Hi, we want a tracked pressure-side pool cleaner for our own range: the kind that runs off the pool's booster pump through a hose, with no electrics in the water. The buyers have leafy gardens and are tired of brushing and scooping. It should cover the floor and climb the walls by itself, brush as it goes, and move at 12 metres a minute or better. If it gets stuck in a corner it has to free itself, with a try at least every two minutes. It should hold 2.5 litres of debris and catch sand down to 0.25 mm. The owner should empty it with one hand, and see from the poolside whether it's full.

The pump gives it 63 litres a minute at 2 bar, and the relief valve opens at 3 bar. It must take the hose we already sell. That connector fits an 18 mm spigot with an O-ring and two 6 mm bayonet posts, 23.6 mm across their ends and centred 17 mm below the tip. Nothing extra goes in the hose line. People will tug it in by the hose (allow 100 N) and lift it out full by hand (allow 200 N). Keep it under 10 kg dry. It ships assembled in a carton 450 mm square and 320 mm high inside. It lives in chlorinated water and full sun, in our navy and white, and the colours mustn't fade. A dealer should be able to change whatever wears with one cross-head screwdriver.

We'll have it made under contract, 20,000 a year, and I need it at about 150 dollars ex works. The contractor is an injection moulder that assembles by hand. Their biggest press is 500 tonnes and they have no two-colour machine.

**Design reasoning**

## What 63 litres a minute has to pay for

The pump delivers 1.05 kg/s at 2 bar. That water must drive the tracks, turn the brushes, hold the cleaner on a wall, lift the dirt and get it out of corners.

I plan floats that leave about 7 N of weight under water (an estimate, to be tested). At the wheels the demands are:

- climbing: 7 N × 0.084 m = 0.6 N m
- brushes: about 0.1 N m at four times wheel speed = 0.4 N m
- two downforce rotors: about 0.05 N m each at eight times wheel speed = 0.8 N m

That makes 1.8 N m. The structural cases are 200 N at the handle, 100 N on the hose and 3 bar inside.

## Layout choices

| Choice | Taken | Alternative | Why it loses |
|---|---|---|---|
| Propulsion | Turbine geared to the tracks: (2.0 − 1.2) N m / 0.084 m = 9.5 N | The same 0.4 kg/s as a rear jet: 0.4 × 12 = 4.8 N | Climbing needs 7 N, and a jet turns no brush |
| Engines | One, driving a shaft across the body | One per track | A second housing, manifold, cover and turbine, against a 150 dollar target |
| Backing up | Timed valve feeding a reverse nozzle | Reversing gears | They would shift under load in gritty water |
| Debris | Rigid canister in the body | Bag on top | Takes two hands to open and empty |
| Hull | Tub 284 wide between the tracks | Tub around them, 394 wide | 394 × 310 mm at 40 MPa needs 498 t, the whole press; the narrow tub needs 359 t |

One engine means the tracks cannot steer against each other, so turning needs its own nozzle.

## From nozzle to track

Three nozzles of about 2.1 × 5.3 mm pass 0.4 kg/s at 12 m/s, of which 10.2 m/s is tangential. At 640 rpm the vane tips move at 2.2 m/s, so torque is 0.4 × 0.032 × 8.0 = 0.10 N m.

The reduction is 32/12 × 32/16 × 60/15 = 21.3. That gives 2.2 N m at the wheels before losses; I count on 2.0. The wheels turn at 30 rpm, and 529 mm of track per turn makes 15.9 m/min.

Each end of the cross shaft carries a pinion between two compound gears, which drive ring gears inside the front and rear wheels. All four wheels pull, so each gear path carries less. The price is timing: wheels and gears must go on by their marks, or the track will not fit.

The axles are cantilevers. If one wheel takes the full 200 N, the M8 stud sees 200 × 21.5 mm = 4.3 N m, or 86 MPa on its 50 mm³ section. Annealed 316 yields at about 205 MPa, so it carries the bending alone; the nut's preload and the notch at the collar have to be added to the sum before release.

## Getting out of corners

Nothing may go in the hose, so the timer sits under the spigot. The feed spins an impeller; six 45:12 stages slow it 2,781 times and turn a valve disc about once a minute. The disc feeds the reverse nozzle for about 6 seconds. It then rests the engine and feeds a steering nozzle for another 6.

That nozzle passes 0.5 kg/s through a 7 mm hole at 13 m/s. Aimed 20 degrees off sideways, it pushes with 6 N at 164 mm, or 1.0 N m, against an estimated 0.6 N m of track friction. It always swings the tail the same way. An O-ring clutch slips at about 0.6 N m if grit jams the disc.

At 3 bar the valve's cap is pushed up by 4,035 mm² × 0.3 MPa = 1,210 N, about 200 N on each of six screws.

## Lifting and keeping the dirt

The other 0.65 kg/s leaves through three 3.8 mm venturi jets and the rear thrust jet. Through 46 mm² that is 14 m/s, which takes 1.0 bar and leaves the rest for losses. The jets blow up a 70 mm intake. The oval duct above it never falls below about 3,000 mm², so leaves meet no sudden throat.

Dirt drops into a coarse basket (600 micron mesh) nested in a fine one (200 micron). Fifteen 6 mm holes above the fine mesh keep water moving when it clogs. Left open, they would pass whatever sand the coarse mesh lets through, so a 0.6 mm rubber flap, sealed on along its top edge, hangs over them. At each hole, 14 mm of 3 MPa rubber gives way by 4² × (3 × 7 − 4) / (6 × 0.76 N mm²) = 60 mm per newton at the hole's lower edge. A 0.25 mm gap therefore takes 0.0042 N on 28 mm², or 0.15 kPa. A clean mesh needs about 0.05 kPa (an estimate); across a clogged one the jets can build up 6.7 N / 3,850 mm² = 1.7 kPa. A clear dome behind three windows shows the level. A 5 mm press on the button frees the front latch; two sprung pawls hold the rear until the canister is pulled.

## Pieces and processes

At 20,000 a year nearly everything is moulded.

| Pieces | Material | Process, and what it asks |
|---|---|---|
| Chassis, inner plates, brush arms and covers, centre support | PBT-GF30 | Moulded; slides for the chassis's outer walls |
| Drive gears, brush pinions, idlers, engine pinion | PBT-GF30 | Moulded; run against acetal |
| Covers, lid frame, grille, fascia, side plates, badge, jet socket, steering nozzle | ASA | Moulded in colour; navy and white stay separate pieces |
| Wheels, rotors, other gears, turbine, valve disc, latches, button, roller cores, thrust jet parts | Acetal | Moulded; bores with draft |
| Engine housing, valve body and cap, spigot, elbows, brush hubs | PP-GF30 | Moulded; welded where sealed for good |
| Jet ring and base, suction tube halves | ABS | Moulded, then welded |
| Dome, lid tube | Copolyester | Moulded; polished tool for the dome |
| Baskets, neck, clip | PP | Moulded; polyester mesh heat-sealed in |
| Bypass flap | TPE | Die-cut from sheet; heat-sealed to the fine basket |
| Tracks; roller blades, end brushes | TPU; TPE | Moulded; end brushes over a hand-loaded hub |
| Shafts; axles | Stainless 316 | Hexagon bar sawn and tapped; cold-headed, then turned |
| Floats, rim seal | Closed-cell foam | Moulded or die-cut |

One tool each serves all four wheels, both side plates and both inner plates, which helps the cost.

Bearings are bought with acetal races and glass balls, so they run in pool water without grease or rust. Screws, pins, O-rings, clamps and tube are also bought.

## Tubes in a full hull

Four 16 × 12 mm polyurethane tubes run to the forward nozzles, reverse nozzle, steering nozzle and thrust jet. They bend at 80 mm radius. Five elbows take the corners that are tighter, and every barb has an ear clamp.

## Building and servicing it

1. Fit rotors, cross shaft and brush unit to the chassis, then inner plates and axles.
2. Pipe engine, valve and suction tube together on the bench and lower them as one.
3. Fit the rear tubes, grille, floats, fascia and top cover.
4. Fit drive gears by their marks, push on each track with its two wheels, and close it with a side plate.
5. Fit the rear latches and drop in the canister.

A dealer removes two screws to slide off a track with its wheels. The inner plate blocks a straight pull on an end brush, so both brush screws come out and the roller's shaft slides aside to free it. The roller's blade sleeves peel off.

With a track off, four more screws free its inner plate. Clamped under the axle nuts, the plate would need a spanner. Instead each axle's 15.5 mm collar seats on the chassis through a 15.8 mm hole in the plate, and a 36 mm hole clears the 34 mm brush pinion, so the plate lifts off over both. As one tool makes both plates, each also has an idle 36 mm hole at its rear wheel.

The spring pins of the cross shaft's bevel gears need a punch, so the shaft is sold with its gears pinned on, a dearer spare than one gear. It lifts out once both tracks, the top cover and its two pinions are off and the engine's pinion is out of mesh. For that, engine, valve and suction tube lose their eight screws and slide 4 mm aside together. All these screws are cross-head.

## Check against the brief

| Target | Verdict |
|---|---|
| Carton 450 × 450 × 320 mm | Met: up to 398 long over the blades, 394 wide, 273 high |
| Under 10 kg dry | Met: 8.2 kg |
| 12 m/min | Met by calculation: 15.9 at rated speed |
| Covers the floor, brushing | To be tested; the blades turn with the wheels and reach 1 mm below the tracks, but how far each steering burst turns the cleaner has to be worked out |
| Climbs walls | To be tested; only 0.2 N m is left for hose drag and friction, and the tracks' grip under the rotors' downforce still needs a sum |
| Frees itself every two minutes | To be tested; designed for once a minute |
| 2.5 litres | To be tested; the room is about 3, but more than half of it lies under the dome, round the inlet tube |
| Sand to 0.25 mm | Not met yet; the mesh is fine enough, and by calculation the flap lets no 0.25 mm sand through the bypass holes below 0.15 kPa, three times what a clean mesh should need. Beside the coarse basket's two ribs, though, the fine one's slots gape 0.3 to 0.8 mm and must be closed up. The flap's opening pressure has to be tested, and once the mesh clogs, sand gets past until the canister is emptied |
| One-handed emptying | To be tested |
| See the level | To be tested from the poolside; three windows show the clear dome |
| 63 l/min at 2 bar | To be tested; the flow split is calculated |
| Hose connector | Met: 18 mm spigot with O-ring, 6 mm posts 23.6 mm across and 17 mm below the tip, nothing in the hose line |
| 100 N on the hose | To be tested; a 26 mm collar bears under the top cover |
| 200 N at the handle | To be tested; the handle stands ahead of all six cover screws, so in a level lift the front two take about 110 N each in shear |
| 3 bar | To be tested |
| Sun and chlorine | To be tested, acetal in chlorine above all; if it fails, all acetal pieces and the bearing races need another plastic |
| One screwdriver | Met for tracks, wheels with their bearings, and brushes; to be tested for the inner plates, which lift off over the axles after four cross-head screws each, and for the cross shaft, which is sold with its gears pinned on; both swaps have to be tried with the screwdriver alone. One cross-head screw each also holds the drive gears, behind the tracks, and the rotors, from below; the timer lifts out once both tracks, the top cover and the valve's cap are off. Not shown for the turbine, whose swap must be planned; the ear clamps need pincers, so any tube that has to come off needs screw clamps |
| 500 t press, no two-colour machine | Met: about 436 t for the largest piece, the top cover (336 × 318 mm at 40 MPa); navy and white are separate mouldings |
| 150 dollars | Not costed; one engine, shared tools and moulded gears serve it, but pieces, bought parts and assembly must be priced |

One more point stays open: the hull rides 12 mm above the floor, so anything solid and thicker stays outside. Either the chassis's floor is raised round the intake, or the buyer, who is still to be asked, settles for 12 mm.

design.py (build123d, millimetres) builds the pieces and their assembly, and ends with product, the parts list, where each made piece names the folder of its shop programs. Its other words: bodies: what moves as one, the first standing still; joins: how the copies of a body hold; joints: a tree, each at 0 in the pose drawn; flexible: thin and springy; stops: copies that meet at the end of a range; couples: gears, screws, belts and cables; followers: pushed along until they touch; rolls: how it runs on the floor; springs: their two ends; order: each copy with the way it comes from, and how far; show: about six seconds of the product at work; along: threaded on before the wire is fixed; tube: a soft hose that may be pinched shut; yearly: how many are made in a year; spec: the ratings, loads, sizes and flows of such a product; drives: what moves each axis. Part 1 of 4:

FILE: design.py
"""Tracked pressure-side pool cleaner. x: to its left, y: to its rear from midway between the axles, z: up from the floor."""
import functools
import math

from build123d import *


WALL = 3.5
GAP = 0.4  # between neighbouring covers

# Running gear
HALF_WIDTH = 197
AXLE_Y, AXLE_Z = 91.5, 90
TRACK_X, TRACK_W = 160.5, 34
TRACK_R, TRACK_BAND, LUG_H, LUGS = 82.8, 2.6, 4.6, 44
WHEEL_GROOVES, SPOKES = 52, 13
TRACK_TOOTH, TRACK_STRETCH, FLANGE_W = 4.5, 0.4, 3  # the wheels' teeth stretch the band, and their flanges guide its teeth
PLATE_R, PLATE_DEPTH, SCREW_RECESS, GUARD_R, GUARD_SEAT = 80, 8, 5.5, 82, 4.5
BRUSH_REACH, BRUSH_DROP = 99, 31  # from the front axle; degrees below the level
BLADES, BLADE_R, FINS, FIN_R = 14, 40, 24, 39  # the blades reach 1 below the tracks, and bend on the floor
BLADE_HOLES = (22, 42, 62, 82)

# Covers
SIDE_X = 156
SKIRT_Z, SEAT_Z, PLATFORM_Z, HANDLE_Z = 152, 172, 196, 142
STEM_X, STEM_Y, STEM_TOP, MOUND_Z = 84, -94, 224, 192
WELL_FRONT, WELL_MOUTH = -154, -138
SPLIT_Y, SPLIT_Z, SPLIT_LEAN = -53, 247, 0.3  # seam between cover and lid
SIDE_SLOTS = [(-94.5, 183), (122.5, 186)]
TAIL_RIB, TAIL_RIBS = [(134, 152), (134, 164.8), (148, 163.6, 14), (158.6, 156, 6), (158.8, 152)], (160, 171)  # round the rear corners
WELL_DRAINS = (31, -120.5)
REAR_Y = 149

# Fenders, from the middle out: x, y of the nose, z at the stations below, y of the tail
DECK_STATIONS = (-128, -98, -50, 5, 38, 72, 120)
DECK = [
    (0, -161, 143, 151, 163, 174, 184, 187, 187, 189, 193, 195, 163),
    (62, -161, 144, 153, 166, 178, 185, 187, 187, 190, 194, 196, 163),
    (90, -160.5, 149, 161, 175, 185, 188, 187.5, 186.5, 191, 195, 197, 163),
    (118, -160, 157, 172, 186, 193, 192.5, 188, 186, 193, 197.5, 199, 163),
    (138, -159.5, 160, 176, 189, 195.5, 194.5, 188, 185.5, 194, 198.5, 199.5, 162.5),
    (148, -158.5, 160, 175.5, 188.5, 195, 194, 187.5, 185, 193.5, 197.5, 198.5, 160),
    (155, -156, 160, 174, 187, 193.5, 192.5, 186, 183.5, 192, 196, 197, 156.5),
    (159, -152, 160, 171.5, 184.5, 191, 190, 183.5, 181, 189.5, 193.5, 194.5, 152.5),
]
BEAD = [(-150, 140), (-150, 160), (-144.5, 173.5, 12), (-124, 183, 50), (-98, 188.5, 80), (-50, 187.5, 200), (5, 181, 200), (38, 178.5, 90),
        (72, 186.5, 150), (120, 190, 200), (151, 192, 3), (151, 140)]
# Handle, tower and lid, from the front back: y, lean, foot (x, z), shoulder (x, z), z of the ridge, z of the middle
TOWER = [
    (-171.5, 0.06, 49, 141, 46, 163, 163.5, 164),
    (-169, 0.06, 54, 141, 51, 166.5, 167, 167.5),
    (-162, 0.05, 63, 143, 58, 170, 170.5, 171),
    (-154, 0.02, 66, 148, 61, 174, 174.5, 174.5),
    (-120, 0, 71, 165, 64, 193, 194.5, 195),
    (-86, 0, 78, 178, 68, 210.5, 212.5, 213),
    (-47, 0, 88, 184, 73, 227, 229.5, 230),
    (-16, 0, 98, 185, 76, 238, 241.5, 241.5),
    (13, 0, 106, 185, 78, 246.5, 251, 250),
    (46, 0, 109, 185, 80, 254, 258.5, 257),
    (75, 0, 110, 187, 81, 259, 263.5, 261.5),
    (96, 0, 111, 189, 81, 260, 265.5, 263),
    (110, 0, 111, 190, 80, 257, 262.5, 260.5),
    (122, 0, 110, 191, 80, 249, 254.5, 253),
    (143, 0, 108, 191, 81, 228, 233, 232),
    (157, -0.01, 104, 190, 82, 211, 215.5, 215),
    (166, -0.03, 98, 188, 82, 200, 203.5, 203.5),
]
# Hump over the button and the badge: y, lean, foot (x, z), shoulder (x, z), z of the crown
HUMP = [
    (-113, 0.03, 19, 203, 15, 207.5, 208),
    (-110.5, 0.03, 27, 203, 22, 209.5, 210.5),
    (-105, 0.02, 36, 204, 30, 212, 214),
    (-97, 0.01, 44, 205, 36, 216, 219),
    (-87, 0, 49, 209, 40, 221, 225.5),
    (-74, 0, 53, 215, 43, 228.5, 234),
    (-53, 0, 57, 224, 45, 241.5, 247.5),
    (-27, 0, 60, 235, 45, 255, 261.5),
    (0, 0, 62, 244, 45, 267, 273.5),
    (22, 0, 63, 250, 45, 276, 282.5),
]
NOSE_PLAN = [(20, -112.5, 30), (37, -105, 30), (48, -92, 30), (54, -72), (59, -45), (60, -20)]
# White fascia, from the middle out: x, y at the seam, z of the crease, y of the belly, y of the chin
FASCIA = [
    (0, -161.5, 128, -166.5, -161),
    (62, -161.5, 129, -166, -160),
    (90, -161, 134, -165, -158.5),
    (118, -160.5, 144, -164, -156),
    (138, -160, 148, -162, -152.5),
    (148, -159, 148, -159.5, -148),
    (153, -157.5, 148, -157, -145),
    (SIDE_X, -155, 148, -154, -142),
]
SEAM = [(72, HANDLE_Z, 70), (95, 146.5, 70), (128, 160, 60), (170, 160)]
HAND_RECESS = [(51.5, 150), (48, 120, 60), (42, 100, 17), (0, 98)]
SIDE_WINDOW = [(4, 189), (17, 228, 9), (98, 243, 14), (136, 199.5), (72, 195), (38, 189)]
BUTTON_PLAN = [(33, -54), (31, -72, 60), (25, -95, 10), (0, -98)]
BADGE_X, BADGE_FRONT, BADGE_BACK = 33, -41, -17
LID_PLAN = [(72, -61), (128, 30, 20), (132, 95, 900), (134, 180)]

# Release button and latches
BUTTON_TRAVEL, BUTTON_POSTS, HOOD_SCREWS = 5, (22, -76), (42, -72)
LATCH_BOSS_Y, LATCH_FRONT, SILL_Z, GUIDE_TOP = -72, -82, 222, 223
SPRING_D, LONG_SPRING, LONG_WIRE, SHORT_SPRING, SHORT_WIRE, SPRING_SEAT = 7, 13, 0.6, 9, 0.8, 4.2
CATCH_X, CATCH_Y, CATCH_Z, CATCH_SPRING_Z, POST_TOP = 112, 154, 160, 173, 174

# Fasteners and bearings
SCREW_LENGTH, PILOT, CLEAR, BOSS = 13, 2.9, 3.8, 7.4
BEARING_BORE, BEARING_D, BEARING_W, BEARING_GRIP = 12, 24, 6, 0.08
THIN_BEARING, SMALL_BEARING = (12, 21, 5), (8, 16, 5)  # bore, outside, width
PITCH, TAP_DEPTH = {4: 0.7, 5: 0.8, 8: 1.25}, 2.7  # depth in diameters
HEX, HEX_BORE = 7.938, 8  # 5/16 inch bar, across flats
PLAIN_BORE = BEARING_BORE + 0.3

# Chassis
CHASSIS_X, CHASSIS_TOP, FLOOR_Z, DOME_Z, BOSS_X = 142, 166, 12, 45, 150.5
CHASSIS_SIDE = [(-149, 76), (-128, DOME_Z, 20), (-122, FLOOR_Z, 6), (102, FLOOR_Z, 70), (160, 60, 8), (161, 66)]
INTAKE_Y, INTAKE_D, FLOOR_WALL = -76, 70, 4.2
ROTOR_X, ROTOR_R, ROTOR_BLADES, ROTOR_DISC, ROTOR_HUB, TOWER_TOP = 71, 58, 8, 25, 30, 82
COVER_SCREWS = [(-105, 159), (0, 159), (105, 159)]
FASCIA_SCREWS = [(-132, 112), (-132, 138)]
GRILLE_SCREWS = [(154, 84), (154, 126)]
GUARD_SCREWS = [(s * AXLE_Y, AXLE_Z + t * 38) for s in (1, -1) for t in (1, -1)]  # of the inner plates; their heads stand in the wheels' hollows
GUARD_BACK, GUARD_FACE = 3.2, 0.5  # the inner plate's two faces, inboard of the wheels
SUPPORT_SCREWS, SUPPORT_Z = (10, -136), 78

# Gear train: turbine 640, cross shaft and rotors 240, roller 120 and wheels 30 turns a minute
MODULE, CROSS_TEETH, DRIVE_TEETH, PINION_TEETH, RING_TEETH = 2, 16, 32, 15, 60
FINE_MODULE, MITER_TEETH, ARM_TEETH = 1.5, 24, 18
TURBINE_TEETH, BEVEL_TEETH, BEVEL_SHIFT, BEVEL_FACE = 12, 32, 0.35, 6
TOOTH_W, GEAR_X = 8, BOSS_X + 0.5
RING_REACH = MODULE * (RING_TEETH - PINION_TEETH) / 2
CROSS_REACH = RING_REACH + MODULE * (CROSS_TEETH + DRIVE_TEETH) / 2
CROSS_RISE = math.degrees(math.acos(AXLE_Y / CROSS_REACH))
CROSS_Z = AXLE_Z + CROSS_REACH * math.sin(math.radians(CROSS_RISE))
DRIVE_Y = AXLE_Y - RING_REACH * math.cos(math.radians(CROSS_RISE))
DRIVE_Z = AXLE_Z + RING_REACH * math.sin(math.radians(CROSS_RISE))
MITER_BACK, MITER_FLOOR = CROSS_Z - TOWER_TOP, 16  # from the apex
SPACER, GEAR_PIN, MITER_PIN, ENGINE_PIN = (14, 9.5), 2, MITER_BACK + BEARING_W / 2, 4.5  # the pins' places are from each gear's apex
CROSS_END, CROSS_SOCKET, CROSS_SCREW, WAVE_SPRING = 137, 10, GEAR_X + 3.5, 1.5
GEAR_SPAN = 12  # over the two bearings of a drive gear
WHEEL_MARK, GEAR_MARK = 3, 247  # where the timing marks point, from the rear toward the top
WHEEL_W, WHEEL_HUB, END_PLAY, COLLAR_FLATS = 27.5, 23.5, 0.3, 13
AXLE_END, AXLE_STUD, AXLE_THREAD, COLLAR_D, COLLAR_W = HALF_WIDTH - TRACK_X - SCREW_RECESS - 3, 34, 15, 15.5, GUARD_SEAT
TRACK_PITCH = 2 * AXLE_Y / (LUGS - WHEEL_GROOVES / 2)
PITCH_R = WHEEL_GROOVES * TRACK_PITCH / (2 * math.pi)

# Brush unit
ARM_X, ARM_HALF, ARM_STEP = 118, 7.5, FINE_MODULE * ARM_TEETH
ARM_SCREWS, ARM_MOUNTS = (13.5, 18.6), (68, 16)
JOURNAL_END = TOOTH_W / 2 + 0.5 + BEARING_W
ROLLER_GAP, ROLLER_END, CORE_R, DRUM_R, BRUSH_FLOOR = 5, 109.5, 19.4, 22, 145
CORE_LENGTH = (ARM_X - JOURNAL_END) / 2 - ROLLER_GAP
DOVETAIL = [(CORE_R - 3.4, -3.5), (CORE_R + 1, -1.9), (CORE_R + 1, 1.9), (CORE_R - 3.4, 3.5)]
BRUSH_SHAFT_END = TRACK_X + 4.5

# Engine
ENGINE_X, ENGINE_Y, ENGINE_R, CHAMBER_R, CHAMBER_DEPTH = -88, -52, 46, 33.5, 18
ENGINE_EARS, ENGINE_FEET, ENGINE_FOOT_DROP, FOOT_HALF = (90, 220, 305), (20, -31, -43), 36, 26
NOZZLES, REVERSE_NOZZLE, DAMS = (40, 160, 280), 347, (310, 5)
FORWARD_SLOT, REVERSE_SLOT = (2, 5.3, 58), (3, 8, 48)  # width, depth and slant of the nozzles
NOZZLE_FLARE, NOZZLE_LIP = 1.5, 3
ENGINE_PORTS, GALLERY_R = {"forward": 289, "reverse": 329}, 39.75
VANES, PINION_BACK, PINION_TOE, TURBINE_HUB = 14, 26, 16, 11.5

# Back-up valve and its timer
VALVE_X, VALVE_Z, VALVE_R, VALVE_H, VALVE_WALL, VALVE_FLOOR = 97, 103, 26, 48, 4.4, 4
TIMER_MODULE, TIMER_PINION, TIMER_WHEEL, TIMER_GEARS, TIMER_STEP, TIMER_Z = 1, 12, 45, 6, 3.6, 10.4
TIMER_REACH, THRUST_WASHER = TIMER_MODULE * (TIMER_PINION + TIMER_WHEEL) / 2, 0.5
VALVE_PORTS = {"forward": (10.25, 270), "reverse": (20, 210), "turn": (20, 156)}  # radius and angle
PORT_BORES = {"forward": 10, "reverse": 9, "turn": 9}  # the last two lie under the disc's narrow rim
JETS_PORT, PLUG_D, PLUG_Z = (0, 47), 14, 63  # the standpipe that plugs into the jet ring
VALVE_EARS, DISC_R, DISC_BRIDGE, DISC_NOTCH = (13, 61.5), 25.2, 110, 36
CLUTCH_RING, CLUTCH_Z, CLUTCH_GLAND = (30, 1.5), 12, 1.2
VALVE_CAP, CAP_SEAL, CAP_SCREW_R, VALVE_RIBS, VALVE_RIB_H, STEM_COLLAR = 4, 1.9, 32.4, (21, 35), 6.5, 26

# Tubes and their fittings
TUBE_D, TUBE_BORE, BEND_R, BARB, BARB_BORE, CLAMP_W = 16, 12, 80, 18, 9, 7
STANDPIPE, ELBOW_BORE, ELBOW_SEAT, ELBOW_ROOT = 13, 10, 8.5, 9  # the last two from the elbow's corner
LANE_Y, ELBOW_AIMS = -122.5, {"forward": 200, "reverse": 205, "turn": 130}
STEER_Y, STEER_Z, STEER_ROOT, STEER_AIM, STEER_REACH, STEER_BORE = 164, 105.5, -16, 20, 13, 7

# Suction path; ducts are rows of y, z, tilt from upright, half width and half depth of the bore
RING_R, RING_TOP, RING_LUGS, JETS, JET_R = 47.5, 60, (50, -32), 3, 29
NECK_Y, NECK_Z, NECK_TILT, NECK_BORE, SUCTION_WALL = -32, 160, 49, (42, 25), 3
THRUST_Y, THRUST_Z, BALL_R, PIPE_Z = 156.5, 82.5, 9, 53.8
SOCKET_THREAD, SOCKET_PITCH, SOCKET_ROOT, NUT_FACE, NUT_THREAD_END = 24, 1.5, -14, -4.1, 1.5
NOZZLE_THREAD, NOZZLE_PITCH, NOZZLE_THREAD_END, NOZZLE_END, CAP_FACE, CAP_THREAD_END = 10, 1, 18.7, 21, 12, 19.4
DRAG_RING, DRAG_Z, DRAG_GROOVE, DRAG_BORE = (8, 1.5), 13.5, (8.3, 2), 10.8  # the groove's diameter and width
DRAG_END = DRAG_Z + DRAG_GROOVE[1] / 2

# Floats
FLOAT_PLAN, FLOAT_Z, FLOAT_STEPS = (61, 137.5, -148, -42), 100, {1: (-126, 161.5), -1: (-76, 163)}
REAR_FLOAT, REAR_FLOAT_X, REAR_FLOAT_HALF = [(17, DOME_Z, 3), (72, DOME_Z, 3), (26, 108, 3), (26, 86), (17, 74, 6)], 74, 62
SIDE_FLOAT, SIDE_FLOAT_AT = (134, 62, 12), (79, 133)

# Canister
RIM_Z, RIM_X, RIM_FRONT, RIM_BACK = 158, 113, 10, 141
BASKET_SIDE = [(14, 200), (15, 141, 5), (24, 138, 5), (84, 56, 5), (123, 56, 5), (137, 158), (138, 200)]
BASKET_FRONT = [(0, 139), (23, 139, 5), (32, 50), (98.5, 50), (108, 158), (109, 200)]
BASKET_WALL, MESH, MESH_TOP, NESTING, APRON_X, APRON_Z = 2.4, 0.3, 135, 4.5, 106, 138
LID_HOOK, BASKET_LUG, BLEED_HOLES = 3.5, 1.9, (48, 96)
NECK_RIB, NECK_RIB_X, NECK_RIB_Z, NECK_RIB_END = 2.2, 18, 143, 50
SEAL_H, SEAL_GAP, SEAL_INSETS, LID_STOP_X = 2.5, 1.7, (0.2, 3.4), 88
FLAP, FLAP_HALF, FLAP_Z = 0.6, 104, (141, 152.4)  # thickness, half width, and heights of the lower and upper edge
DOME_CLEAR, DOME_WALL, DOME_SCREWS = WALL + 0.3, 3.5, [(116.8, 62), (116.8, 122)]


# ---------------------------------------------------------------- sketches and bodies that many pieces use
def side_plane(x):
    """Sketch plane with y and z, looking along x."""
    return Plane.YZ.offset(x)


def front_plane(y):
    """Sketch plane with x and z; its normal points forward."""
    return Plane.XZ.offset(-y)


def level(z):
    return Plane.XY.offset(z)


def polar(radius, degrees):
    return radius * math.cos(math.radians(degrees)), radius * math.sin(math.radians(degrees))


def both_sides(half):
    """An outline from its right half."""
    return [*half, *((-p[0], *p[1:]) for p in reversed(half) if p[0])]


def outline(corners, grow=0.0, plane=Plane.XY):
    """A face through corners (u, v) or (u, v, radius), grown outward."""
    spots = [Vector(c[0], c[1]) for c in corners]
    sense = math.copysign(1, sum(a.cross(b).Z for a, b in zip(spots, spots[1:] + spots[:1])))
    runs = []
    for k, corner in enumerate(corners):
        come, go = (spots[k] - spots[k - 1]).normalized(), (spots[(k + 1) % len(spots)] - spots[k]).normalized()
        tip = spots[k] + (come + go).cross(Vector(0, 0, sense)) * (grow / (1 + come.dot(go)))
        turn = math.atan2(come.cross(go).Z, come.dot(go))
        if len(corner) > 2 and corner[2] and abs(turn) > 1e-3:
            radius = max(corner[2] + grow * math.copysign(1, turn * sense), 0.3)
            back = radius * math.tan(abs(turn) / 2)
            runs.append((tip - come * back, tip + (go - come).normalized() * (radius / math.cos(turn / 2) - radius), tip + go * back))
        else:
            runs.append((tip,))
    edges = []
    for run, after in zip(runs, runs[1:] + runs[:1]):
        if len(run) == 3:
            edges.append(Edge.make_three_point_arc(*run))
        if (run[-1] - after[0]).length > 1e-5:
            edges.append(Edge.make_line(run[-1], after[0]))
    face = Face(Wire(edges))
    return plane.from_local_coords(face if sense > 0 else -face)


def half_section(corners):
    """Corners (r, z) of a round piece, to revolve about z."""
    return outline(corners, plane=Plane.XZ)


def between(*faces):
    """A solid ruled from face to face."""
    return Solid.make_loft([f.outer_wire() for f in faces], ruled=True)


def prism(corners, plane, start, end, grow=0.0, draft=0.0):
    """A prism on plane(start) that runs to plane(end), its sides opening by the draft."""
    first = outline(corners, grow, plane(start))
    if not draft:
        return Solid.extrude(first, plane(end).origin - plane(start).origin)
    return between(first, outline(corners, grow + abs(end - start) * math.tan(math.radians(draft)), plane(end)))


def block(x0, x1, y0, y1, z0, z1):
    return Solid.make_box(abs(x1 - x0), abs(y1 - y0), abs(z1 - z0), Plane((min(x0, x1), min(y0, y1), min(z0, z1))))


def peg(start, end, diameter, draft=0.0):
    """A cylinder from start to end that narrows by the draft."""
    run = Vector(end) - Vector(start)
    plane = Plane(start, z_dir=run)
    if not draft:
        return Solid.make_cylinder(diameter / 2, run.length, plane)
    return Solid.make_cone(diameter / 2, diameter / 2 - run.length * math.tan(math.radians(draft)), run.length, plane)


def flipped(shape):
    """The shape on the cleaner's other side."""
    return shape.mirror(Plane.YZ)


def pair(*shapes):
    return [s for shape in shapes for s in (shape, flipped(shape))]


def smoothed(rows, steps=3):
    """More rows, on curves that pass through the given ones without overshooting."""
    spans = [b[0] - a[0] for a, b in zip(rows, rows[1:])]
    rates = [[(v - u) / h for u, v in zip(a, b)] for a, b, h in zip(rows, rows[1:], spans)]
    inner = [[3 * (g + h) / ((2 * h + g) / p + (h + 2 * g) / q) if p * q > 0 else 0 for p, q in zip(a, b)]
             for a, b, g, h in zip(rates, rates[1:], spans, spans[1:])]
    slopes = [rates[0], *inner, rates[-1]]
    out = []
    for k, h in enumerate(spans):
        for t in (i / steps for i in range(steps)):
            out.append([(1 + 2 * t) * (1 - t) ** 2 * a + t * (1 - t) ** 2 * h * p + t * t * (3 - 2 * t) * b + t * t * (t - 1) * h * q
                        for a, b, p, q in zip(rows[k], rows[k + 1], slopes[k], slopes[k + 1])])
    return [*out, list(rows[-1])]


def sculpted(rows, corners, place, wall=0.0, ends=None):
    """A smooth solid through rows, or the room that lies a wall inside it.
    corners(row): the section's control corners (u, v, blend), anticlockwise and open along its base; place(row, u, v): the point in space."""
    fine = smoothed(rows, 2)
    nets = [[Vector(c[0], c[1]) for c in corners(row)] for row in fine]
    sections = []
    for i, (row, net) in enumerate(zip(fine, nets)):
        before, after = max(i - 1, 0), min(i + 1, len(fine) - 1)
        drift = [(b - a) / (fine[after][0] - fine[before][0]) for a, b in zip(nets[before], nets[after])]
        inward = [Vector(0, 0, 1).cross((b - a).normalized()) for a, b in zip(net, net[1:])]
        moved = []
        for k, spot in enumerate(net):
            m, n = inward[max(k - 1, 0)], inward[min(k, len(inward) - 1)]
            p, q = (wall * min(math.hypot(1, drift[k].dot(v)), 1.8) for v in (m, n))
            shift = (m + n) * ((p + q) / 2 / (1 + m.dot(n))) + (m - n) * ((p - q) / 2 / max(1 - m.dot(n), 0.3))
            moved.append(spot + shift)
        poles = []
        for k, (spot, corner) in enumerate(zip(moved, corners(row))):
            if len(corner) > 2:
                reach = 2 * max(corner[2] - wall / 2, 0.5)
                near = [spot + (other - spot) * min(reach / (other - spot).length, 0.45) for other in (moved[k - 1], moved[k + 1])]
                poles += [near[0], spot, near[1]]
            else:
                poles.append(spot)
        poles[0], poles[-1] = ends(poles[0], poles[-1], wall)
        sections.append((row, poles))
    for way in (1, -1):
        station = sections[0][0][0] + way * wall
        while way * sections[1][0][0] < way * station + 0.5:
            sections.pop(1 if way * sections[1][0][0] > way * station else 0)
        (a, first), (b, second) = sections[:2]
        t = (station - a[0]) / (b[0] - a[0])
        sections[0] = ([u + (v - u) * t for u, v in zip(a, b)], [u + (v - u) * t for u, v in zip(first, second)])
        sections.reverse()
    wires = []
    for row, poles in sections:
        spots = [place(row, p.X, p.Y) for p in poles]
        knots = [0, 0, *range(len(spots) - 1), len(spots) - 2, len(spots) - 2]
        wires.append(Wire([Edge.make_bspline(spots, knots, 2), Edge.make_line(spots[-1], spots[0])]))
    return Solid.make_loft(wires)


def across(rows):
    """Rows for the whole width from those of one side."""
    return [(-r[0], *r[1:]) for r in reversed(rows[1:])] + list(rows)


def standing(first, last, wall):
    """A room's base lies below that of its shell, so that the shell is open there."""
    return Vector(first.X, 40 - wall), Vector(last.X, 40 - wall)


def open_behind(first, last, wall):
    return Vector(-118 + wall, first.Y), Vector(-118 + wall, last.Y)


@functools.cache
def deck(wall=0.0):
    def corners(row):
        nose, heights, tail = row[1], row[2:-1], row[-1]
        top = list(zip(DECK_STATIONS, heights[2:-1]))
        return [(tail + 4, 40), (tail, heights[-1], 5), *reversed(top), (nose + 5, heights[1]), (nose, heights[0]), (nose - 4, 40)]
    return sculpted(across(DECK), corners, lambda row, y, z: (row[0], y, z), wall, standing)


@functools.cache
def tower(wall=0.0):
    def corners(row):
        foot, foot_z, shoulder, shoulder_z, ridge_z, middle_z = row[2:]
        return both_sides([(foot + 0.022 * (foot_z - 40), 40), (foot, foot_z, 3), (shoulder, shoulder_z, 6), (0.66 * shoulder, ridge_z), (0, middle_z)])
    return sculpted(TOWER, corners, lambda row, x, z: (x, row[0] + row[1] * (z - HANDLE_Z), z), wall, standing)


@functools.cache
def hump(wall=0.0):
    def corners(row):
        foot, foot_z, shoulder, shoulder_z, crown_z = row[2:]
        return both_sides([(foot + 0.025 * (foot_z - 40), 40), (foot, foot_z, 3), (shoulder, shoulder_z, 6), (0, crown_z + 0.3 * (crown_z - shoulder_z))])
    return sculpted(HUMP, corners, lambda row, x, z: (x, row[0] + row[1] * (z - PLATFORM_Z), z), wall, standing)


@functools.cache
def fascia_face(wall=0.0):
    def corners(row):
        top, crease, belly, chin = row[1:]
        return [(-118, 176), (top + 2, 175, 2), (top, crease + 12), (top - 3.2, crease + 1.5), (top - 2.2, crease - 1.5), (top - 2, crease - 6),
                (belly - 1, 108), (chin, 86), (chin + 12, 64, 2), (-118, 63)]
    return sculpted(across(FASCIA), corners, lambda row, y, z: (row[0] * (1 + (y + 132) * 0.00008), y, z), wall, open_behind)


def rectangle(width, height, radius=0.0, u=0.0, v=0.0):
    return [(u + a * width / 2, v + b * height / 2, radius) for a, b in ((-1, -1), (1, -1), (1, 1), (-1, 1))]


def hexagon(flats=HEX_BORE):
    return [polar(flats / math.sqrt(3), 60 * k) for k in range(6)]


def hex_bore(waist, *mouths):
    """The seat on a hexagon shaft: true at its waist, with draft toward both ends and a lead-in at each mouth."""
    seat = prism(hexagon(), level, waist, waist + 30, 0, 0.55) + prism(hexagon(), level, waist, waist - 30, 0, 0.55)
    return seat + [prism(hexagon(), level, z - math.copysign(0.5, z - waist), z, 0, 30) for z in mouths]


def pilot(mouth, floor):
    """A cored hole for a tapping screw."""
    return peg(mouth, floor, PILOT, 0.55)


def turned(corners, at=(0, 0, 0)):
    return Solid.revolve(half_section(corners), 360, Axis.Z).moved(Location(at))


def spun(shape, *angles):
    """Copies of a shape about z."""
    return [shape.rotate(Axis.Z, a) for a in angles]


def around(count, first=0.0):
    return [first + 360 * k / count for k in range(count)]


def sector(inner, outer, start, end, low, high):
    return Solid.revolve(half_section([(inner, low), (outer, low), (outer, high), (inner, high)]), end - start, Axis.Z).rotate(Axis.Z, start)


def post(x, y, root, tip, diameter=BOSS, draft=0.7):
    """An upright boss or hole with that diameter at its tip."""
    return peg((x, y, tip), (x, y, root), diameter, -draft)


def side_boss(y, z, root, tip, diameter=BOSS, draft=1):
    return peg((tip, y, z), (root, y, z), diameter, -draft)


def tooth_flank(teeth, module, radii, shift=0.0, thin=0.1):
    """Half the angle of an involute tooth at each radius, in degrees; thin: backlash taken off, in modules."""
    base = teeth * module / 2 * math.cos(math.radians(20))
    involute = lambda radius: math.tan(a := math.acos(min(base / radius, 1))) - a
    pitch = (math.pi / 2 + 2 * shift * math.tan(math.radians(20)) - thin) / teeth + involute(teeth * module / 2)
    return [math.degrees(pitch - involute(r)) for r in radii]


def toothed(teeth, flank, z=0.0):
    """A face with a tooth on x; flank: (radius, half angle) at the root, the flank's start, its middle and the tip."""
    edges = []
    for angle in around(teeth):
        up, down = ([(*polar(r, angle + s * half), z) for r, half in flank] for s in (-1, 1))
        following = (*polar(flank[0][0], angle + 360 / teeth - flank[0][1]), z)
        edges += [Edge.make_line(up[0], up[1]), Edge.make_three_point_arc(*up[1:]), Edge.make_line(up[3], down[3]),
                  Edge.make_three_point_arc(*down[:0:-1]), Edge.make_line(down[1], down[0]), Edge.make_line(down[0], following)]
    return Face(Wire(edges))


def flank_of(teeth, module, shift=0.0, thin=0.1, tip=1.0, root=1.25):
    pitch = teeth * module / 2
    low, high = pitch - (root - shift) * module, pitch + (tip + shift) * module
    start = max(pitch * math.cos(math.radians(20)), low + 0.25 * module)
    radii = [low, start, start + 0.45 * (high - start), high]
    return list(zip(radii, tooth_flank(teeth, module, radii, shift, thin)))


def spur(teeth, module, z=0.0, **form):
    return toothed(teeth, flank_of(teeth, module, **form), z)


def bevel_back(teeth, mate, shift=0.0):
    """From the apex to a bevel gear's back face."""
    return FINE_MODULE * (mate / 2 + (1.25 - shift) * teeth / math.hypot(teeth, mate)) + 1.2


def bevel(teeth, mate, shift=0.0, face=7):
    """Straight bevel teeth on their cone, with the apex at the origin and the gear below it."""
    cone = math.atan2(teeth, mate)
    virtual = teeth / math.cos(cone)
    reach = FINE_MODULE * math.hypot(teeth, mate) / 2
    heel = [(r * math.cos(cone), reach * math.cos(cone) - (r - virtual * FINE_MODULE / 2) * math.sin(cone), half / math.cos(cone))
            for r, half in flank_of(virtual, FINE_MODULE, shift, thin=0.14, tip=0.95)]
    toe, back = 1 - face / reach, bevel_back(teeth, mate, shift)
    (root_r, root_h, _), (tip_r, tip_h, _) = heel[0], heel[-1]
    star = between(*(toothed(teeth, [(r * depth / h, half) for r, h, half in heel], -depth) for depth in (tip_h * toe - 1, back)))
    return star & turned([(0, -root_h * toe), (root_r * toe - 0.4, -root_h * toe), (tip_r * toe - 0.4, -tip_h * toe + 0.3), (tip_r, -tip_h * toe + 0.3),
                          (tip_r, -back), (0, -back)])


def groove(inner, outer, floor, mouth):
    """A ring-shaped core-out with draft."""
    lean = abs(mouth - floor) * 0.02
    return turned([(inner + lean, floor), (outer - lean, floor), (outer, mouth), (inner, mouth)])


def journal(shoulder, end):
    """A sleeve for a ball bearing, true at its shoulder, with draft and a lead-in."""
    r, way = BEARING_BORE / 2, math.copysign(0.4, end - shoulder)
    tip = r - 0.0096 * abs(end - shoulder)
    return turned([(0, shoulder), (r, shoulder), (tip, end - way), (tip - 0.4, end), (0, end)])


def bearing_seat(floor, mouth, diameter=BEARING_D):
    r, way = (diameter - BEARING_GRIP) / 2, math.copysign(0.5, mouth - floor)
    return turned([(0, floor), (r, floor), (r, mouth - way), (r + 0.5, mouth), (0, mouth)])


def bearing_post(root, shoulder, end):
    """A fixed post for small bearings, without draft on their seat; its shoulder touches the inner race only."""
    r, way = (SMALL_BEARING[0] - 0.02) / 2, math.copysign(0.4, end - shoulder)
    return turned([(0, root), (r + 1.25, root), (r + 1.1, shoulder), (r, shoulder), (r, end - way), (r - 0.4, end), (0, end)])


def timing_mark(radius, z):
    """A sunk arrow on x."""
    return prism([(radius - 1.1, -1.1), (radius + 1.1, 0), (radius - 1.1, 1.1)], level, z - 0.4, z)


def barb(root, way=1):
    """A hose spigot along z, with two barbs beyond the clamp's seat."""
    r, first = TUBE_BORE / 2, CLAMP_W + 2.5
    steps = [(0, 0), (r + 0.1, 0), (r + 0.1, first), (r + 0.7, first), (r - 0.1, first + 4), (r + 0.7, first + 4), (r - 0.4, BARB), (0, BARB)]
    return turned([(radius, root + way * z) for radius, z in steps])


def barb_bore(floor, mouth, bore=BARB_BORE):
    """True at the barb's tip, and narrower inward."""
    return peg((0, 0, mouth), (0, 0, floor), bore, 0.55)


def duct(rows, grow=0.0, past=0.0):
    """A curved oval passage through rows; past lengthens both ends."""
    wires = []
    for k, (y, z, tilt, wide, deep) in enumerate(rows):
        along = Vector(0, *polar(1, 90 - tilt))
        middle = Vector(0, y, z) + along * past * ((k == len(rows) - 1) - (k == 0))
        wires.append(Wire([Edge.make_ellipse(wide + grow, deep + grow, Plane(middle, x_dir=(-1, 0, 0), z_dir=along))]))
    return Solid.make_loft(wires)


# ---------------------------------------------------------------- covers, built where they stand
def behind_seam(shift=0.0):
    """All that lies behind the slanted seam between cover and lid."""
    y = [SPLIT_Y + SPLIT_LEAN * (SPLIT_Z - z) + shift for z in (150, 300)]
    return prism([(y[0], 150), (200, 150), (200, 300), (y[1], 300)], side_plane, -180, 180)


def below_seam(shift, y_from, y_to):
    """All that lies below the wavy seam between cover and fascia."""
    return prism(both_sides([*SEAM, (170, 20)]), front_plane, y_from, y_to, shift)


def neck_seat(shift=0.0):
    """The slanted face on which the basket's neck meets the suction tube; its normal points along the flow."""
    along = Vector(0, *polar(1, 90 - NECK_TILT))
    return Plane(Vector(0, NECK_Y, NECK_Z) + along * shift, x_dir=(1, 0, 0), z_dir=along)


def oval(wide, deep, plane):
    return Face(Wire([Edge.make_ellipse(wide, deep, plane)]))


@functools.cache
def pocket(grow=0.0):
    """The room of the canister: the lid's seat, the baskets' well with the pipe tunnel, and the neck's bay."""
    seat = prism(both_sides(LID_PLAN), level, SEAT_Z - grow, 290, grow, 1) & behind_seam(-grow)
    well = prism([(-15, 220), (-12, 135.5, 4), (14, 135.5, 4), (80, 47, 8), (128, 47, 8), (REAR_Y + 3, 73), (190, 74), (190, 220)], side_plane, -130, 130, grow)
    well &= prism(both_sides([(111, 30), (125, 200)]), front_plane, -40, 200, grow)
    tunnel = prism(both_sides([(21, 20), (17, 118, 8)]), front_plane, 0, 210, -grow)
    ends = [neck_seat().from_local_coords((0, v, 0)) for v in (-34, 39)]
    bay = prism([(ends[0].Y - 2, 290), (ends[0].Y, ends[0].Z), (ends[1].Y, ends[1].Z), (0, 140), (0, 290)], side_plane, -60, 60, grow)
    bay &= prism(both_sides([(47, 120), (50, 280)]), front_plane, -80, 10, grow) - block(-60, 60, -80, 10, 0, 137 - grow)
    return seat + (well - tunnel) + bay


@functools.cache
def hand_well(grow=0.0):
    """The opening behind the handle, round the hump's nose, and the platform on which the hood stands."""
    trough = prism(both_sides([(56, 240), (54, 172), *HAND_RECESS[1:]]), front_plane, WELL_FRONT - 10, -80, grow)
    trough &= prism([(WELL_FRONT + 2, 80), (-96, 80), (-92, 230), (WELL_FRONT - 1, 230)], side_plane, -70, 70, grow)
    column = prism(both_sides(NOSE_PLAN), level, PLATFORM_Z + 50, 70, -grow - 1.6, 0.8)
    return (trough - column) + prism(both_sides(NOSE_PLAN), level, PLATFORM_Z - grow, 280, grow + 1.4, 1)


def inside_skirts(wall=WALL):
    return prism(both_sides([(SIDE_X + 1.6, 30), (SIDE_X - 0.9, 220)]), front_plane, -200, 200, -wall)


@functools.cache
def hull(wall=0.0):
    """The top cover as one solid, or the room that lies a wall inside it."""
    fenders = deck(wall) & inside_skirts(wall) if wall else deck()
    mound = turned([(0, 150), (30 - wall, 150), (23 - wall, 180 - wall / 3, 30), (18 - wall * 0.7, MOUND_Z - wall, 6 - wall), (0, MOUND_Z - wall)], (STEM_X, STEM_Y, 0))
    scallop = peg((STEM_X, STEM_Y, MOUND_Z - 0.5 - wall), (STEM_X, STEM_Y, 240), 27 + 2 * wall, -2)
    return fenders + tower(wall) + mound - scallop - pocket(wall) - hand_well(wall)


def under_cover():
    """What lies below the cover's edge: the wavy seam in front, straight skirts at the sides and behind."""
    mouth = prism([(-220, 20), (WELL_MOUTH + 1.2, 20), (WELL_MOUTH - 0.5, 200), (-220, 200)], side_plane, -220, 220)
    rear = prism([(REAR_Y - 1.5, 20), (220, 20), (220, SEAT_Z + 1), (REAR_Y, SEAT_Z + 1)], side_plane, -220, 220)
    return [below_seam(0, -220, -130) & mouth, *pair(block(140, 220, -220, -120.6, 20, SEAM[-1][1]), block(140, 220, -120.6, 220, 20, SKIRT_Z)),
            rear & block(-220, 220, 0, 220, 20, SKIRT_Z), rear & prism(both_sides([(131.5, 20), (130, SEAT_Z + 1)]), front_plane, 0, 220)]


def side_openings(reach=170):
    """The recess under the fender bead, its slots and the screw holes, on the left."""
    return [prism(BEAD, side_plane, SIDE_X, reach), *(prism(rectangle(20, 3.4, 1, y, z), side_plane, SIDE_X - 5, reach) for y, z in SIDE_SLOTS),
            *(peg((SIDE_X - 5, y, z), (reach, y, z), CLEAR) for y, z in COVER_SCREWS)]


def cover_openings():
    """Holes for the stem, the hood's screws and the dirty water, and the drains of the handle's well."""
    passage = oval(NECK_BORE[0], NECK_BORE[1] - 1.6, neck_seat(-WALL / 2)).moved(Location((0, 0, -9)))
    keyhole = peg((STEM_X, STEM_Y, 184), (STEM_X, STEM_Y, 200), 21) + prism(rectangle(24.6, 7, 0, STEM_X, STEM_Y), level, 184, 200)
    return [keyhole, Solid.extrude(passage, (0, 0, 18)), *pair(prism(rectangle(18, 11, 5.5, *WELL_DRAINS), level, 90, 112, 0, 0.6)),
            *pair(peg((*HOOD_SCREWS, PLATFORM_Z - WALL - 1), (*HOOD_SCREWS, PLATFORM_Z + 1), CLEAR))]


def make_top_cover():
    with BuildPart() as cover:
        add([hull(), *pair(*(prism(TAIL_RIB, level, z - 1.2, z + 1.2) for z in TAIL_RIBS))])
        add(hull(WALL), mode=Mode.SUBTRACT)
        add(under_cover(), mode=Mode.SUBTRACT)
        add(pair(*side_openings()), mode=Mode.SUBTRACT)
        # Guide posts of the button, guides and screw boss of the latch, nest of its spring
        root = PLATFORM_Z - 1
        add(pair(post(*BUTTON_POSTS, root, GUIDE_TOP, 4, 0.55), block(15.3, 17.3, -86, -62, root, PLATFORM_Z + 3),
                 prism(rectangle(1.8, 7, 0, 4.9, LATCH_FRONT - LONG_SPRING + 3), level, PLATFORM_Z + 7, root, 0, 0.6)))
        add(prism(rectangle(13, 2, 0, 0, LATCH_FRONT - LONG_SPRING - 1.1), level, PLATFORM_Z + 8, root, 0, 0.6))
        add([post(0, LATCH_BOSS_Y, root, PLATFORM_Z + 3.3, 7, 0), post(0, LATCH_BOSS_Y, root, PLATFORM_Z - 12.5)])
        add(pilot((0, LATCH_BOSS_Y, PLATFORM_Z + 3.3), (0, LATCH_BOSS_Y, PLATFORM_Z - 10.5)), mode=Mode.SUBTRACT)
        add(cover_openings(), mode=Mode.SUBTRACT)
    return cover.part


def button_opening():
    return prism(both_sides([(33.6, -44), *BUTTON_PLAN[1:]]), level, 204, 260, 0.15, 0.6)


def make_hood():
    with BuildPart() as hood:
        add((hump() - hump(WALL)) & block(-70, 70, -130, -20, PLATFORM_Z, 260))
        # Screw bosses, and the pads that stop the button
        x, y = HOOD_SCREWS
        inner = pair(post(x, y, 245, PLATFORM_Z) + prism(rectangle(8, 2, 0, x - 5, y), level, 220, 245, 0, 0.7))
        add([piece & hump(WALL / 2) for piece in inner])
        add(pair(pilot((x, y, PLATFORM_Z), (x, y, PLATFORM_Z + 27))), mode=Mode.SUBTRACT)
        add([behind_seam(), button_opening()], mode=Mode.SUBTRACT)
    return hood.part


def button_body(wall=0.0):
    """The button with its finger dish."""
    slope = lambda depth: Plane((0, -75, 233.3), x_dir=(1, 0, 0), z_dir=(0, *polar(1, 123.5))).offset(-depth)
    dish = between(outline(both_sides([(19, 11, 6), (15, -12, 7)]), wall / 3, slope(3.6 + wall)), outline(both_sides([(31, 22, 11), (25, -23, 12)]), wall / 3, slope(wall - 1)))
    return (hump(wall) & prism(both_sides(BUTTON_PLAN), level, 205 - wall, 260, -wall, -0.6)) - dish


def under_button():
    return prism([(-150, 175), (0, 275), (0, 150), (-150, 150)], side_plane, -80, 80)


def make_button():
    with BuildPart() as button:
        add(button_body() - button_body(2.2) - under_button())
        # Guide sleeves, wedges that push the latch forward, and stop tabs
        x, y = BUTTON_POSTS
        wedge = prism(rectangle(2.2, 9, 0, 9.5, -70.5), level, 204, 245, 0, 0.6) - prism([(-66, 203), (-77, 214), (-77, 203)], side_plane, 0, 20)
        leg = prism(rectangle(1.7, 7, 0, 29.2, HOOD_SCREWS[1]), level, 217.5, 240, 0, 0.5)
        add([piece & button_body(1.1) for piece in pair(post(x, y, 245, PLATFORM_Z + LONG_SPRING, 8), wedge)])
        add([piece & hump(1.1) for piece in pair(leg)])
        add(pair(block(29, 36, HOOD_SCREWS[1] - 3.4, HOOD_SCREWS[1] + 3.4, 217.5, 220)))
        add(pair(post(x, y, 205, GUIDE_TOP + BUTTON_TRAVEL, 4.3, 0.55)), mode=Mode.SUBTRACT)
    return button.part


def make_front_latch():
    """Slides along y on the platform; its two hooks lie on the sill of the lid."""
    top = PLATFORM_Z + 3
    with BuildPart() as latch:
        add(block(-15, 15, LATCH_FRONT, -57.5, PLATFORM_Z, top))
        add(prism(rectangle(9, 2.2, 0, 0, LATCH_FRONT + 1.2), level, top + 5, top - 1, 0, 0.6))
        ramp = prism(rectangle(2.6, 11, 0, 9.5, -73.6), level, 212, top - 1, 0, 0.6) - prism([(-66, 203), (-77, 214), (-66, 214)], side_plane, 0, 20)
        add(pair(ramp))
        add(prism(rectangle(29.2, 2.6, 0, 0, -59.2), level, SILL_Z + 4.5, top - 1, 0, 0.6))
        add(pair(prism([(-59, SILL_Z + 0.2), (-48.5, SILL_Z + 0.2), (-48.5, SILL_Z + 0.9), (-52.6, SILL_Z + 4.5), (-59, SILL_Z + 4.5)], side_plane, 9.5, 14.4)))
        add(prism(rectangle(7.3, 7.3 + BUTTON_TRAVEL, 3.65, 0, LATCH_BOSS_Y + BUTTON_TRAVEL / 2 - 0.15), level, PLATFORM_Z, top), mode=Mode.SUBTRACT)
    return latch.part


@functools.cache
def fascia_body(wall=0.0):
    lip = between(outline(both_sides([(67, 170), (63.5, 120, 60), (51, 85, 26), (0, 83)]), -wall, front_plane(-158.5 + wall)),
                  outline(both_sides([(60, 170), (56.5, 120, 60), (48.5, 92.5, 23), (0, 90.5)]), -wall, front_plane(-170.5 + wall)))
    recess = prism(both_sides([(53.5, 190), *HAND_RECESS]), front_plane, -110, -180, wall - 0.9, 1.5)
    lip -= recess
    if not wall:
        lip = lip.solid().fillet(2.4, [edge for edge in lip.faces().sort_by(Axis.Y)[0].edges() if edge.center().Z < 165])
    return fascia_face(wall) - recess + lip


def fascia_holes(reach=160):
    """Screw holes in the left return."""
    return [peg((150, y, z), (reach, y, z), CLEAR) for y, z in FASCIA_SCREWS]


def make_fascia():
    with BuildPart() as fascia:
        add(fascia_body() - fascia_body(WALL))
        add(prism(both_sides([*SEAM, (170, 20)]), front_plane, -121, -200, -GAP / 2, -0.6), mode=Mode.INTERSECT)
        add(prism(both_sides([(170, 50), (170, 108), (137, 77.5, 6), (80, 80.5, 300), (0, 81.5)]), front_plane, -100, -200, -0.5, 0.6), mode=Mode.SUBTRACT)
        add(block(-70, 70, WELL_MOUTH - GAP, -100, 60, 160), mode=Mode.SUBTRACT)
        add(pair(*fascia_holes()), mode=Mode.SUBTRACT)
    return fascia.part

def wall_x(z):
    """The inner face of the chassis's side wall."""
    return CHASSIS_X - 2.9 - 0.0096 * (CHASSIS_TOP - z)


def grille_pins(reach=150):
    """Screw holes and the latch pin's hole, on the left."""
    return [peg((CATCH_X - 13, CATCH_Y, CATCH_Z), (reach, CATCH_Y, CATCH_Z), 2.92), *(pilot((wall_x(z), y, z), (128, y, z)) + peg((wall_x(z), y, z), (reach, y, z), PILOT) for y, z in GRILLE_SCREWS)]


def make_rear_grille():
    front, back, ear = REAR_Y + 0.5, REAR_Y + 3, CATCH_Y + 3.5
    low, high, pitch = CHASSIS_SIDE[-1][1] + GAP, SKIRT_Z - 1, 11
    shape = both_sides([(wall_x(low), low), (wall_x(high), high), (CATCH_X - 14, high), (CATCH_X - 14, 171), (62, 171, 10), (45, 163, 20)])
    with BuildPart() as grille:
        add(prism(shape, front_plane, front, back))
        # Lattice, with a louvre under each row
        for row in range(8):
            z = 79 + pitch * row
            add([prism(rectangle(9.5, 8, 0, s * (46 + 12 * k), z + 0.4), front_plane, front, back) for s in (1, -1) for k in range(7 if z < 143 else 5)], mode=Mode.SUBTRACT)
            reach = 134 if z < 150 else CATCH_X - 12
            add(pair(prism(rectangle(reach - 40, 1.8, 0, reach / 2 + 20, z - 5.1), front_plane, 161, back - 0.5, 0, 1)))
        # Rim, and the frame of the outlet plate
        add([prism(rectangle(146, 2, 0, 0, 161.8), front_plane, 159, back - 0.5, 0, 1), *pair(prism(rectangle(124, 2, 0, 75, low + 1.3), front_plane, 161, back - 0.5, 0, 1))])
        add(pair(prism(rectangle(2, 94, 0, 39, 114.5), front_plane, 161.5, back - 0.5, 0, 1)))
        for y, z in GRILLE_SCREWS:
            add(pair(prism([(126.5, z - 3.5), (wall_x(z) - 0.15, z - 3.5), (wall_x(z) - 0.15, z + 3.5), (126.5, z + 3.5)], front_plane, 158, back - 0.5, 0, 0.7)))
        # Brackets of the rear latches
        shelf = between(outline(rectangle(22.3, 2.6, 0, CATCH_X, high - 1.3), 0, front_plane(front)), outline(rectangle(22, 2.6, 0, CATCH_X, high - 1.15), 0, front_plane(ear + 2)))
        add(pair(shelf, block(CATCH_X - 11, CATCH_X + 11, ear, ear + 2, high - 1, 179)))
        add(pair(*(prism(rectangle(2.5, 14, 0, CATCH_X + s * 9.6, high + 6.6), front_plane, front, ear + 0.5, 0, 0.7) for s in (1, -1))))
        add(pair(peg((CATCH_X, ear, CATCH_SPRING_Z), (CATCH_X, CATCH_Y + SPRING_SEAT, CATCH_SPRING_Z), SPRING_D + 0.6)), mode=Mode.SUBTRACT)
        add(pair(*grille_pins()), mode=Mode.SUBTRACT)
        add([peg((0, front, z), (0, back, z), d + 0.4) for z, d in ((THRUST_Z, SOCKET_THREAD), (STEER_Z, STANDPIPE + 1))], mode=Mode.SUBTRACT)
    return grille.part


def thrust_place(along=0.0):
    return Plane((0, THRUST_Y + along, THRUST_Z), x_dir=(1, 0, 0), z_dir=(0, 1, 0)).location


def make_jet_socket():
    """Holds the thrust jet's ball on an O-ring; M24 x 1.5 outside, a hose barb in front."""
    r, flange = SOCKET_THREAD / 2, REAR_Y + 0.5 - THRUST_Y
    with BuildPart() as socket:
        revolve(half_section([(0, SOCKET_ROOT), (7.4, SOCKET_ROOT), (7.6, flange - 2.8), (14, flange - 2.5), (14, flange - 0.2), (r + 0.04, flange), (r - 0.04, NUT_THREAD_END - 0.6),
                              (r - 1.05, NUT_THREAD_END + 0.4), (r - 1.1, 5), (0, 5)]), Axis.Z)
        add(barb(SOCKET_ROOT, -1))
        revolve(half_section([(0, 5), (BALL_R + 0.22, 5), (BALL_R + 0.12, -4), (8.34, -4), (8.3, -7.3), (5.5, -7.3), (5, -11.5), (0, -11.5)]), Axis.Z, mode=Mode.SUBTRACT)
        add(barb_bore(-11.5, SOCKET_ROOT - BARB), mode=Mode.SUBTRACT)
    return socket.part


def steer_place():
    """z runs to the rear from the nozzle's corner, and x to the left."""
    return Plane((0, STEER_Y, STEER_Z), x_dir=(1, 0, 0), z_dir=(0, 1, 0)).location


def orifice_pilot(reach=14):
    """The cored hole that the orifice's drill follows."""
    return peg((2, 0, 2.8), (reach, 0, 2.8), 3.4)


def make_steering_nozzle(drilled=True):
    """Squirts sideways behind the grille, 164 from the cleaner's middle, and so swings its tail round."""
    r, flange = (STANDPIPE + 1) / 2, REAR_Y + 3 - STEER_Y
    aim, tip = Rot(Y=90 - STEER_AIM), STEER_BORE / 2 + 1.7
    with BuildPart() as nozzle:
        revolve(half_section([(0, STEER_ROOT), (r, STEER_ROOT), (r, flange), (r - 0.6, flange + 3), (r - 0.6, r - 0.6, r - 0.7), (0, r - 0.6)]), Axis.Z)
        add(prism(rectangle(24, 5.6, 1), level, flange, flange + 2.5))  # welded to the grille
        add([barb(STEER_ROOT, -1), aim * turned([(0, 0), (tip + 0.6, 0), (tip, STEER_REACH - 1.5), (0, STEER_REACH)])])
        add([barb_bore(3.4, STEER_ROOT - BARB), aim * peg((0, 0, 0), (0, 0, STEER_REACH), STEER_BORE) if drilled else orifice_pilot()], mode=Mode.SUBTRACT)
    return nozzle.part


def make_rear_latch():
    """A sprung pawl about z; x points to the rear, y up. Its ramps give way to a firm push or pull on the canister."""
    tip, seat = POST_TOP - CATCH_Z, CATCH_SPRING_Z - CATCH_Z
    shape = [(-3.3, -3, 2), (-1, -3.3), (0.4, -8), (3.45, -8), (2.8, 2.4, 2), (-3.4, 7), (-3.4, 19), (-1, 24, 1), (-5, 26, 2), (-10, tip + 3.2, 0.6), (-7.6, tip - 0.2), (-7.4, 7)]
    with BuildPart() as latch:
        add([prism(shape, level, 0, s * 8, 0, -0.6) for s in (1, -1)])
        add([peg((x, y, 0), (x, y, s * 9), d, -0.6) for x, y, d in ((0, 0, 3.15), (-5.7, 19.2, 3), (-3.2, 4, 2.4)) for s in (1, -1)], mode=Mode.SUBTRACT)
        add(peg((SPRING_SEAT - SHORT_SPRING, seat, 0), (3, seat, 0), SPRING_D + 0.8, -2), mode=Mode.SUBTRACT)
    return latch.part


def make_thrust_jet():
    """A ball with an M10 x 1 nozzle, whose end wall has two sector ports; its thread runs out in the groove of the adjuster's O-ring."""
    r, (root, width) = NOZZLE_THREAD / 2, DRAG_GROOVE
    with BuildPart() as jet:
        Sphere(BALL_R)
        revolve(half_section([(0, 7), (r, 7), (r, NOZZLE_THREAD_END - 1), (r - 0.7, NOZZLE_THREAD_END - 0.3), (r - 0.7, NOZZLE_END), (0, NOZZLE_END)]), Axis.Z)
        revolve(half_section(rectangle(r - root / 2, width, 0, (r + root / 2) / 2, DRAG_Z)), Axis.Z, mode=Mode.SUBTRACT)
        revolve(half_section([(0, -10), (3.7, -10), (3.5, 2), (3.2, 7), (2.9, NOZZLE_END - 1.5), (0, NOZZLE_END - 1.5)]), Axis.Z, mode=Mode.SUBTRACT)
        add([sector(0.8, 2.9, a, a + 90, NOZZLE_END - 2, NOZZLE_END) for a in (0, 180)], mode=Mode.SUBTRACT)
    return jet.part


def make_flow_adjuster(bore=NOZZLE_THREAD):
    """A ribbed cap on the nozzle's thread; a quarter turn back covers its ports and leaves a fifth of the flow. Its skirt drags on an O-ring, and so it stays set."""
    top, r = NOZZLE_END + 1.5, DRAG_BORE / 2
    with BuildPart() as cap:
        add(post(0, 0, CAP_FACE, top, 13.6))
        add(spun(prism(rectangle(1.6, 1.2, 0, 7.1, 0), level, CAP_FACE, top, 0, -0.6), *around(6)))
        add([peg((0, 0, CAP_FACE), (0, 0, CAP_THREAD_END), bore), peg((0, 0, CAP_FACE), (0, 0, NOZZLE_END), NOZZLE_THREAD - NOZZLE_PITCH + 0.1, 0.55)], mode=Mode.SUBTRACT)
        revolve(half_section([(0, CAP_FACE), (r + 0.35, CAP_FACE), (r + 0.01, CAP_FACE + 0.6), (r - 0.01, DRAG_END), (0, DRAG_END)]), Axis.Z, mode=Mode.SUBTRACT)
        add([sector(0.8, 2.9, a, a + 90, NOZZLE_END - 1, top) for a in (0, 180)], mode=Mode.SUBTRACT)
    return cap.part


def make_jet_nut(bore=SOCKET_THREAD):
    """The square nut, whose lip presses the ball on its O-ring."""
    lip, core = [polar(BALL_R, a) for a in (26, 36)], (SOCKET_THREAD - SOCKET_PITCH) / 2
    with BuildPart() as nut:
        add(prism(rectangle(28.5, 28.5, 10), level, NUT_FACE, 8, 0, -1))
        revolve(half_section([(0, NUT_FACE), (core + 0.06, NUT_FACE), (core - 0.04, 5.6), (9, 5.6), (8.85, 4), lip[0], (lip[1][0] + 0.15, lip[1][1]), (8.4, 8), (0, 8)]), Axis.Z, mode=Mode.SUBTRACT)
        add(peg((0, 0, NUT_FACE), (0, 0, NUT_THREAD_END), bore), mode=Mode.SUBTRACT)
    return nut.part


# ---------------------------------------------------------------- canister, built where it stands
@functools.cache
def lid_body(wall=0.0):
    peak = hump(wall) & prism([(-70, 200), (42 - 1.2 * wall, 200), (-16 - 1.2 * wall, 300), (-70, 300)], side_plane, -80, 80)
    return (deck(wall) + tower(wall) + peak) & prism(both_sides(LID_PLAN), level, SEAT_Z - wall, 290, -GAP - wall, -0.7)


def top_window():
    return prism(both_sides([(41, 2), (45, 18, 3), (39.5, 115, 6)]), level, 236, 290, 0, 0.6)


def side_window(reach=113):
    return prism(SIDE_WINDOW, side_plane, 70, reach)


def catch_window(reach=-60):
    return prism(rectangle(34, 7, 1, 0, SILL_Z + 3.5), front_plane, -47, reach)


def badge_plan(grow=0.0):
    return prism(rectangle(2 * BADGE_X, BADGE_BACK - BADGE_FRONT, 3, 0, (BADGE_BACK + BADGE_FRONT) / 2), level, 240, 280, grow)


def make_lid_frame():
    with BuildPart() as lid:
        add((lid_body() - lid_body(WALL)) & behind_seam(GAP))
        # Ribbed front wall with the window for the latches, and bosses for the dome
        add([prism(plan, level, SILL_Z - 5, 260, 0, 0.6) & hump(1.2) for plan in (rectangle(60, 2.2, 0, 0, -51.1), *(rectangle(1.6, 3, 0, x, -51.6) for x in (-28, -20, 20, 28)))])
        add([post(s * x, y, 205, RIM_Z + 4, 6.4, 0.55) & deck(WALL / 2) for x, y in DOME_SCREWS for s in (1, -1)])
        add(pair(*(pilot((x, y, RIM_Z + 4), (x, y, RIM_Z + 24 + y / 12)) for x, y in DOME_SCREWS)), mode=Mode.SUBTRACT)
        add([top_window(), catch_window(), *pair(side_window())], mode=Mode.SUBTRACT)
        add(badge_plan(0.2) - hump(1), mode=Mode.SUBTRACT)
    return lid.part


def make_badge():
    with BuildPart() as badge:
        add(badge_plan() & hump(-0.4))
        add(hump(0.95), mode=Mode.SUBTRACT)
    return badge.part


@functools.cache
def dome_body(wall=0.0):
    ends = prism([(RIM_FRONT, RIM_Z - 10), (RIM_BACK - 3, RIM_Z - 10), (RIM_BACK - 5, 290), (RIM_FRONT + 2, 290)], side_plane, -130, 130, -wall)
    return tower(DOME_CLEAR + wall) & ends


def neck_end():
    """Height of the neck's middle where it meets the dome."""
    return NECK_Z + (RIM_FRONT - NECK_Y) / math.tan(math.radians(NECK_TILT))


def dome_inlet(reach=0):
    return Solid.extrude(oval(NECK_BORE[0] - 1.5, 31.5, front_plane(RIM_FRONT + 6).shift_origin((0, RIM_FRONT + 6, neck_end()))), (0, reach - RIM_FRONT - 6, 0))


def rim_plan():
    return rectangle(2 * RIM_X, RIM_BACK - RIM_FRONT, 6, 0, (RIM_BACK + RIM_FRONT) / 2)


def make_dome():
    """The one clear shell behind the three windows."""
    low, high = RIM_Z + SEAL_GAP, RIM_Z + 4
    with BuildPart() as dome:
        add(dome_body() & block(-130, 130, 0, 150, low, 300))
        add(prism(rim_plan(), level, low, high))
        add(pair(*(prism(rectangle(12, 9, 3, x - 2.5, y), level, low, high) for x, y in DOME_SCREWS)))
        # Hooks that go through the basket's tabs and make the lid's hinge
        add(pair(prism([(RIM_BACK - 1, low), (RIM_BACK + LID_HOOK - 1, low), (RIM_BACK + LID_HOOK, low + 1), (RIM_BACK + LID_HOOK, high), (RIM_BACK - 1, high)], side_plane, 49, 61)))
        # Upright land that closes on the neck's flange
        add(prism(both_sides([(46, high - 1), (46, 215, 20), (30, 235, 20)]), front_plane, RIM_FRONT + 0.1, RIM_FRONT + 2.5, 0, 3))
        add([dome_body(DOME_WALL), dome_inlet()], mode=Mode.SUBTRACT)
        add(pair(*(peg((x, y, low), (x, y, high), CLEAR) for x, y in DOME_SCREWS)), mode=Mode.SUBTRACT)
        # Air leaves by a hole in each ridge, and by a channel under the frame to the top window
        x, y = BLEED_HOLES
        add(pair(post(x, y, 270, 250, 3), block(39.5, x, y - 1.3, y + 1.3, 250, 270) - dome_body(1)), mode=Mode.SUBTRACT)
    return dome.part


def lid_duct():
    return [(-8, 184, 56, 41, 27), (13, 197, 61, 40.5, 27), (38, 209.5, 69, 40, 26), (62, 217, 77, 39, 25.5)]


def half_duct(rows, wall, inlet):
    """The left half of a tube, from the face inlet (y, z, tilt) to its last row; both ends have draft."""
    with BuildPart() as half:
        add(duct(rows, wall, 0.5) - duct(rows, 0, 1))
        add(block(-80, 0, -200, 200, 0, 300), mode=Mode.SUBTRACT)
        for (y, z, tilt, *_), way in ((inlet, -1), (rows[-1], 1)):
            add(peg((0, y, z), Vector(0, y, z) + Vector(0.01, *polar(way, 90 - tilt)) * 45, 130), mode=Mode.SUBTRACT)
    return half.part
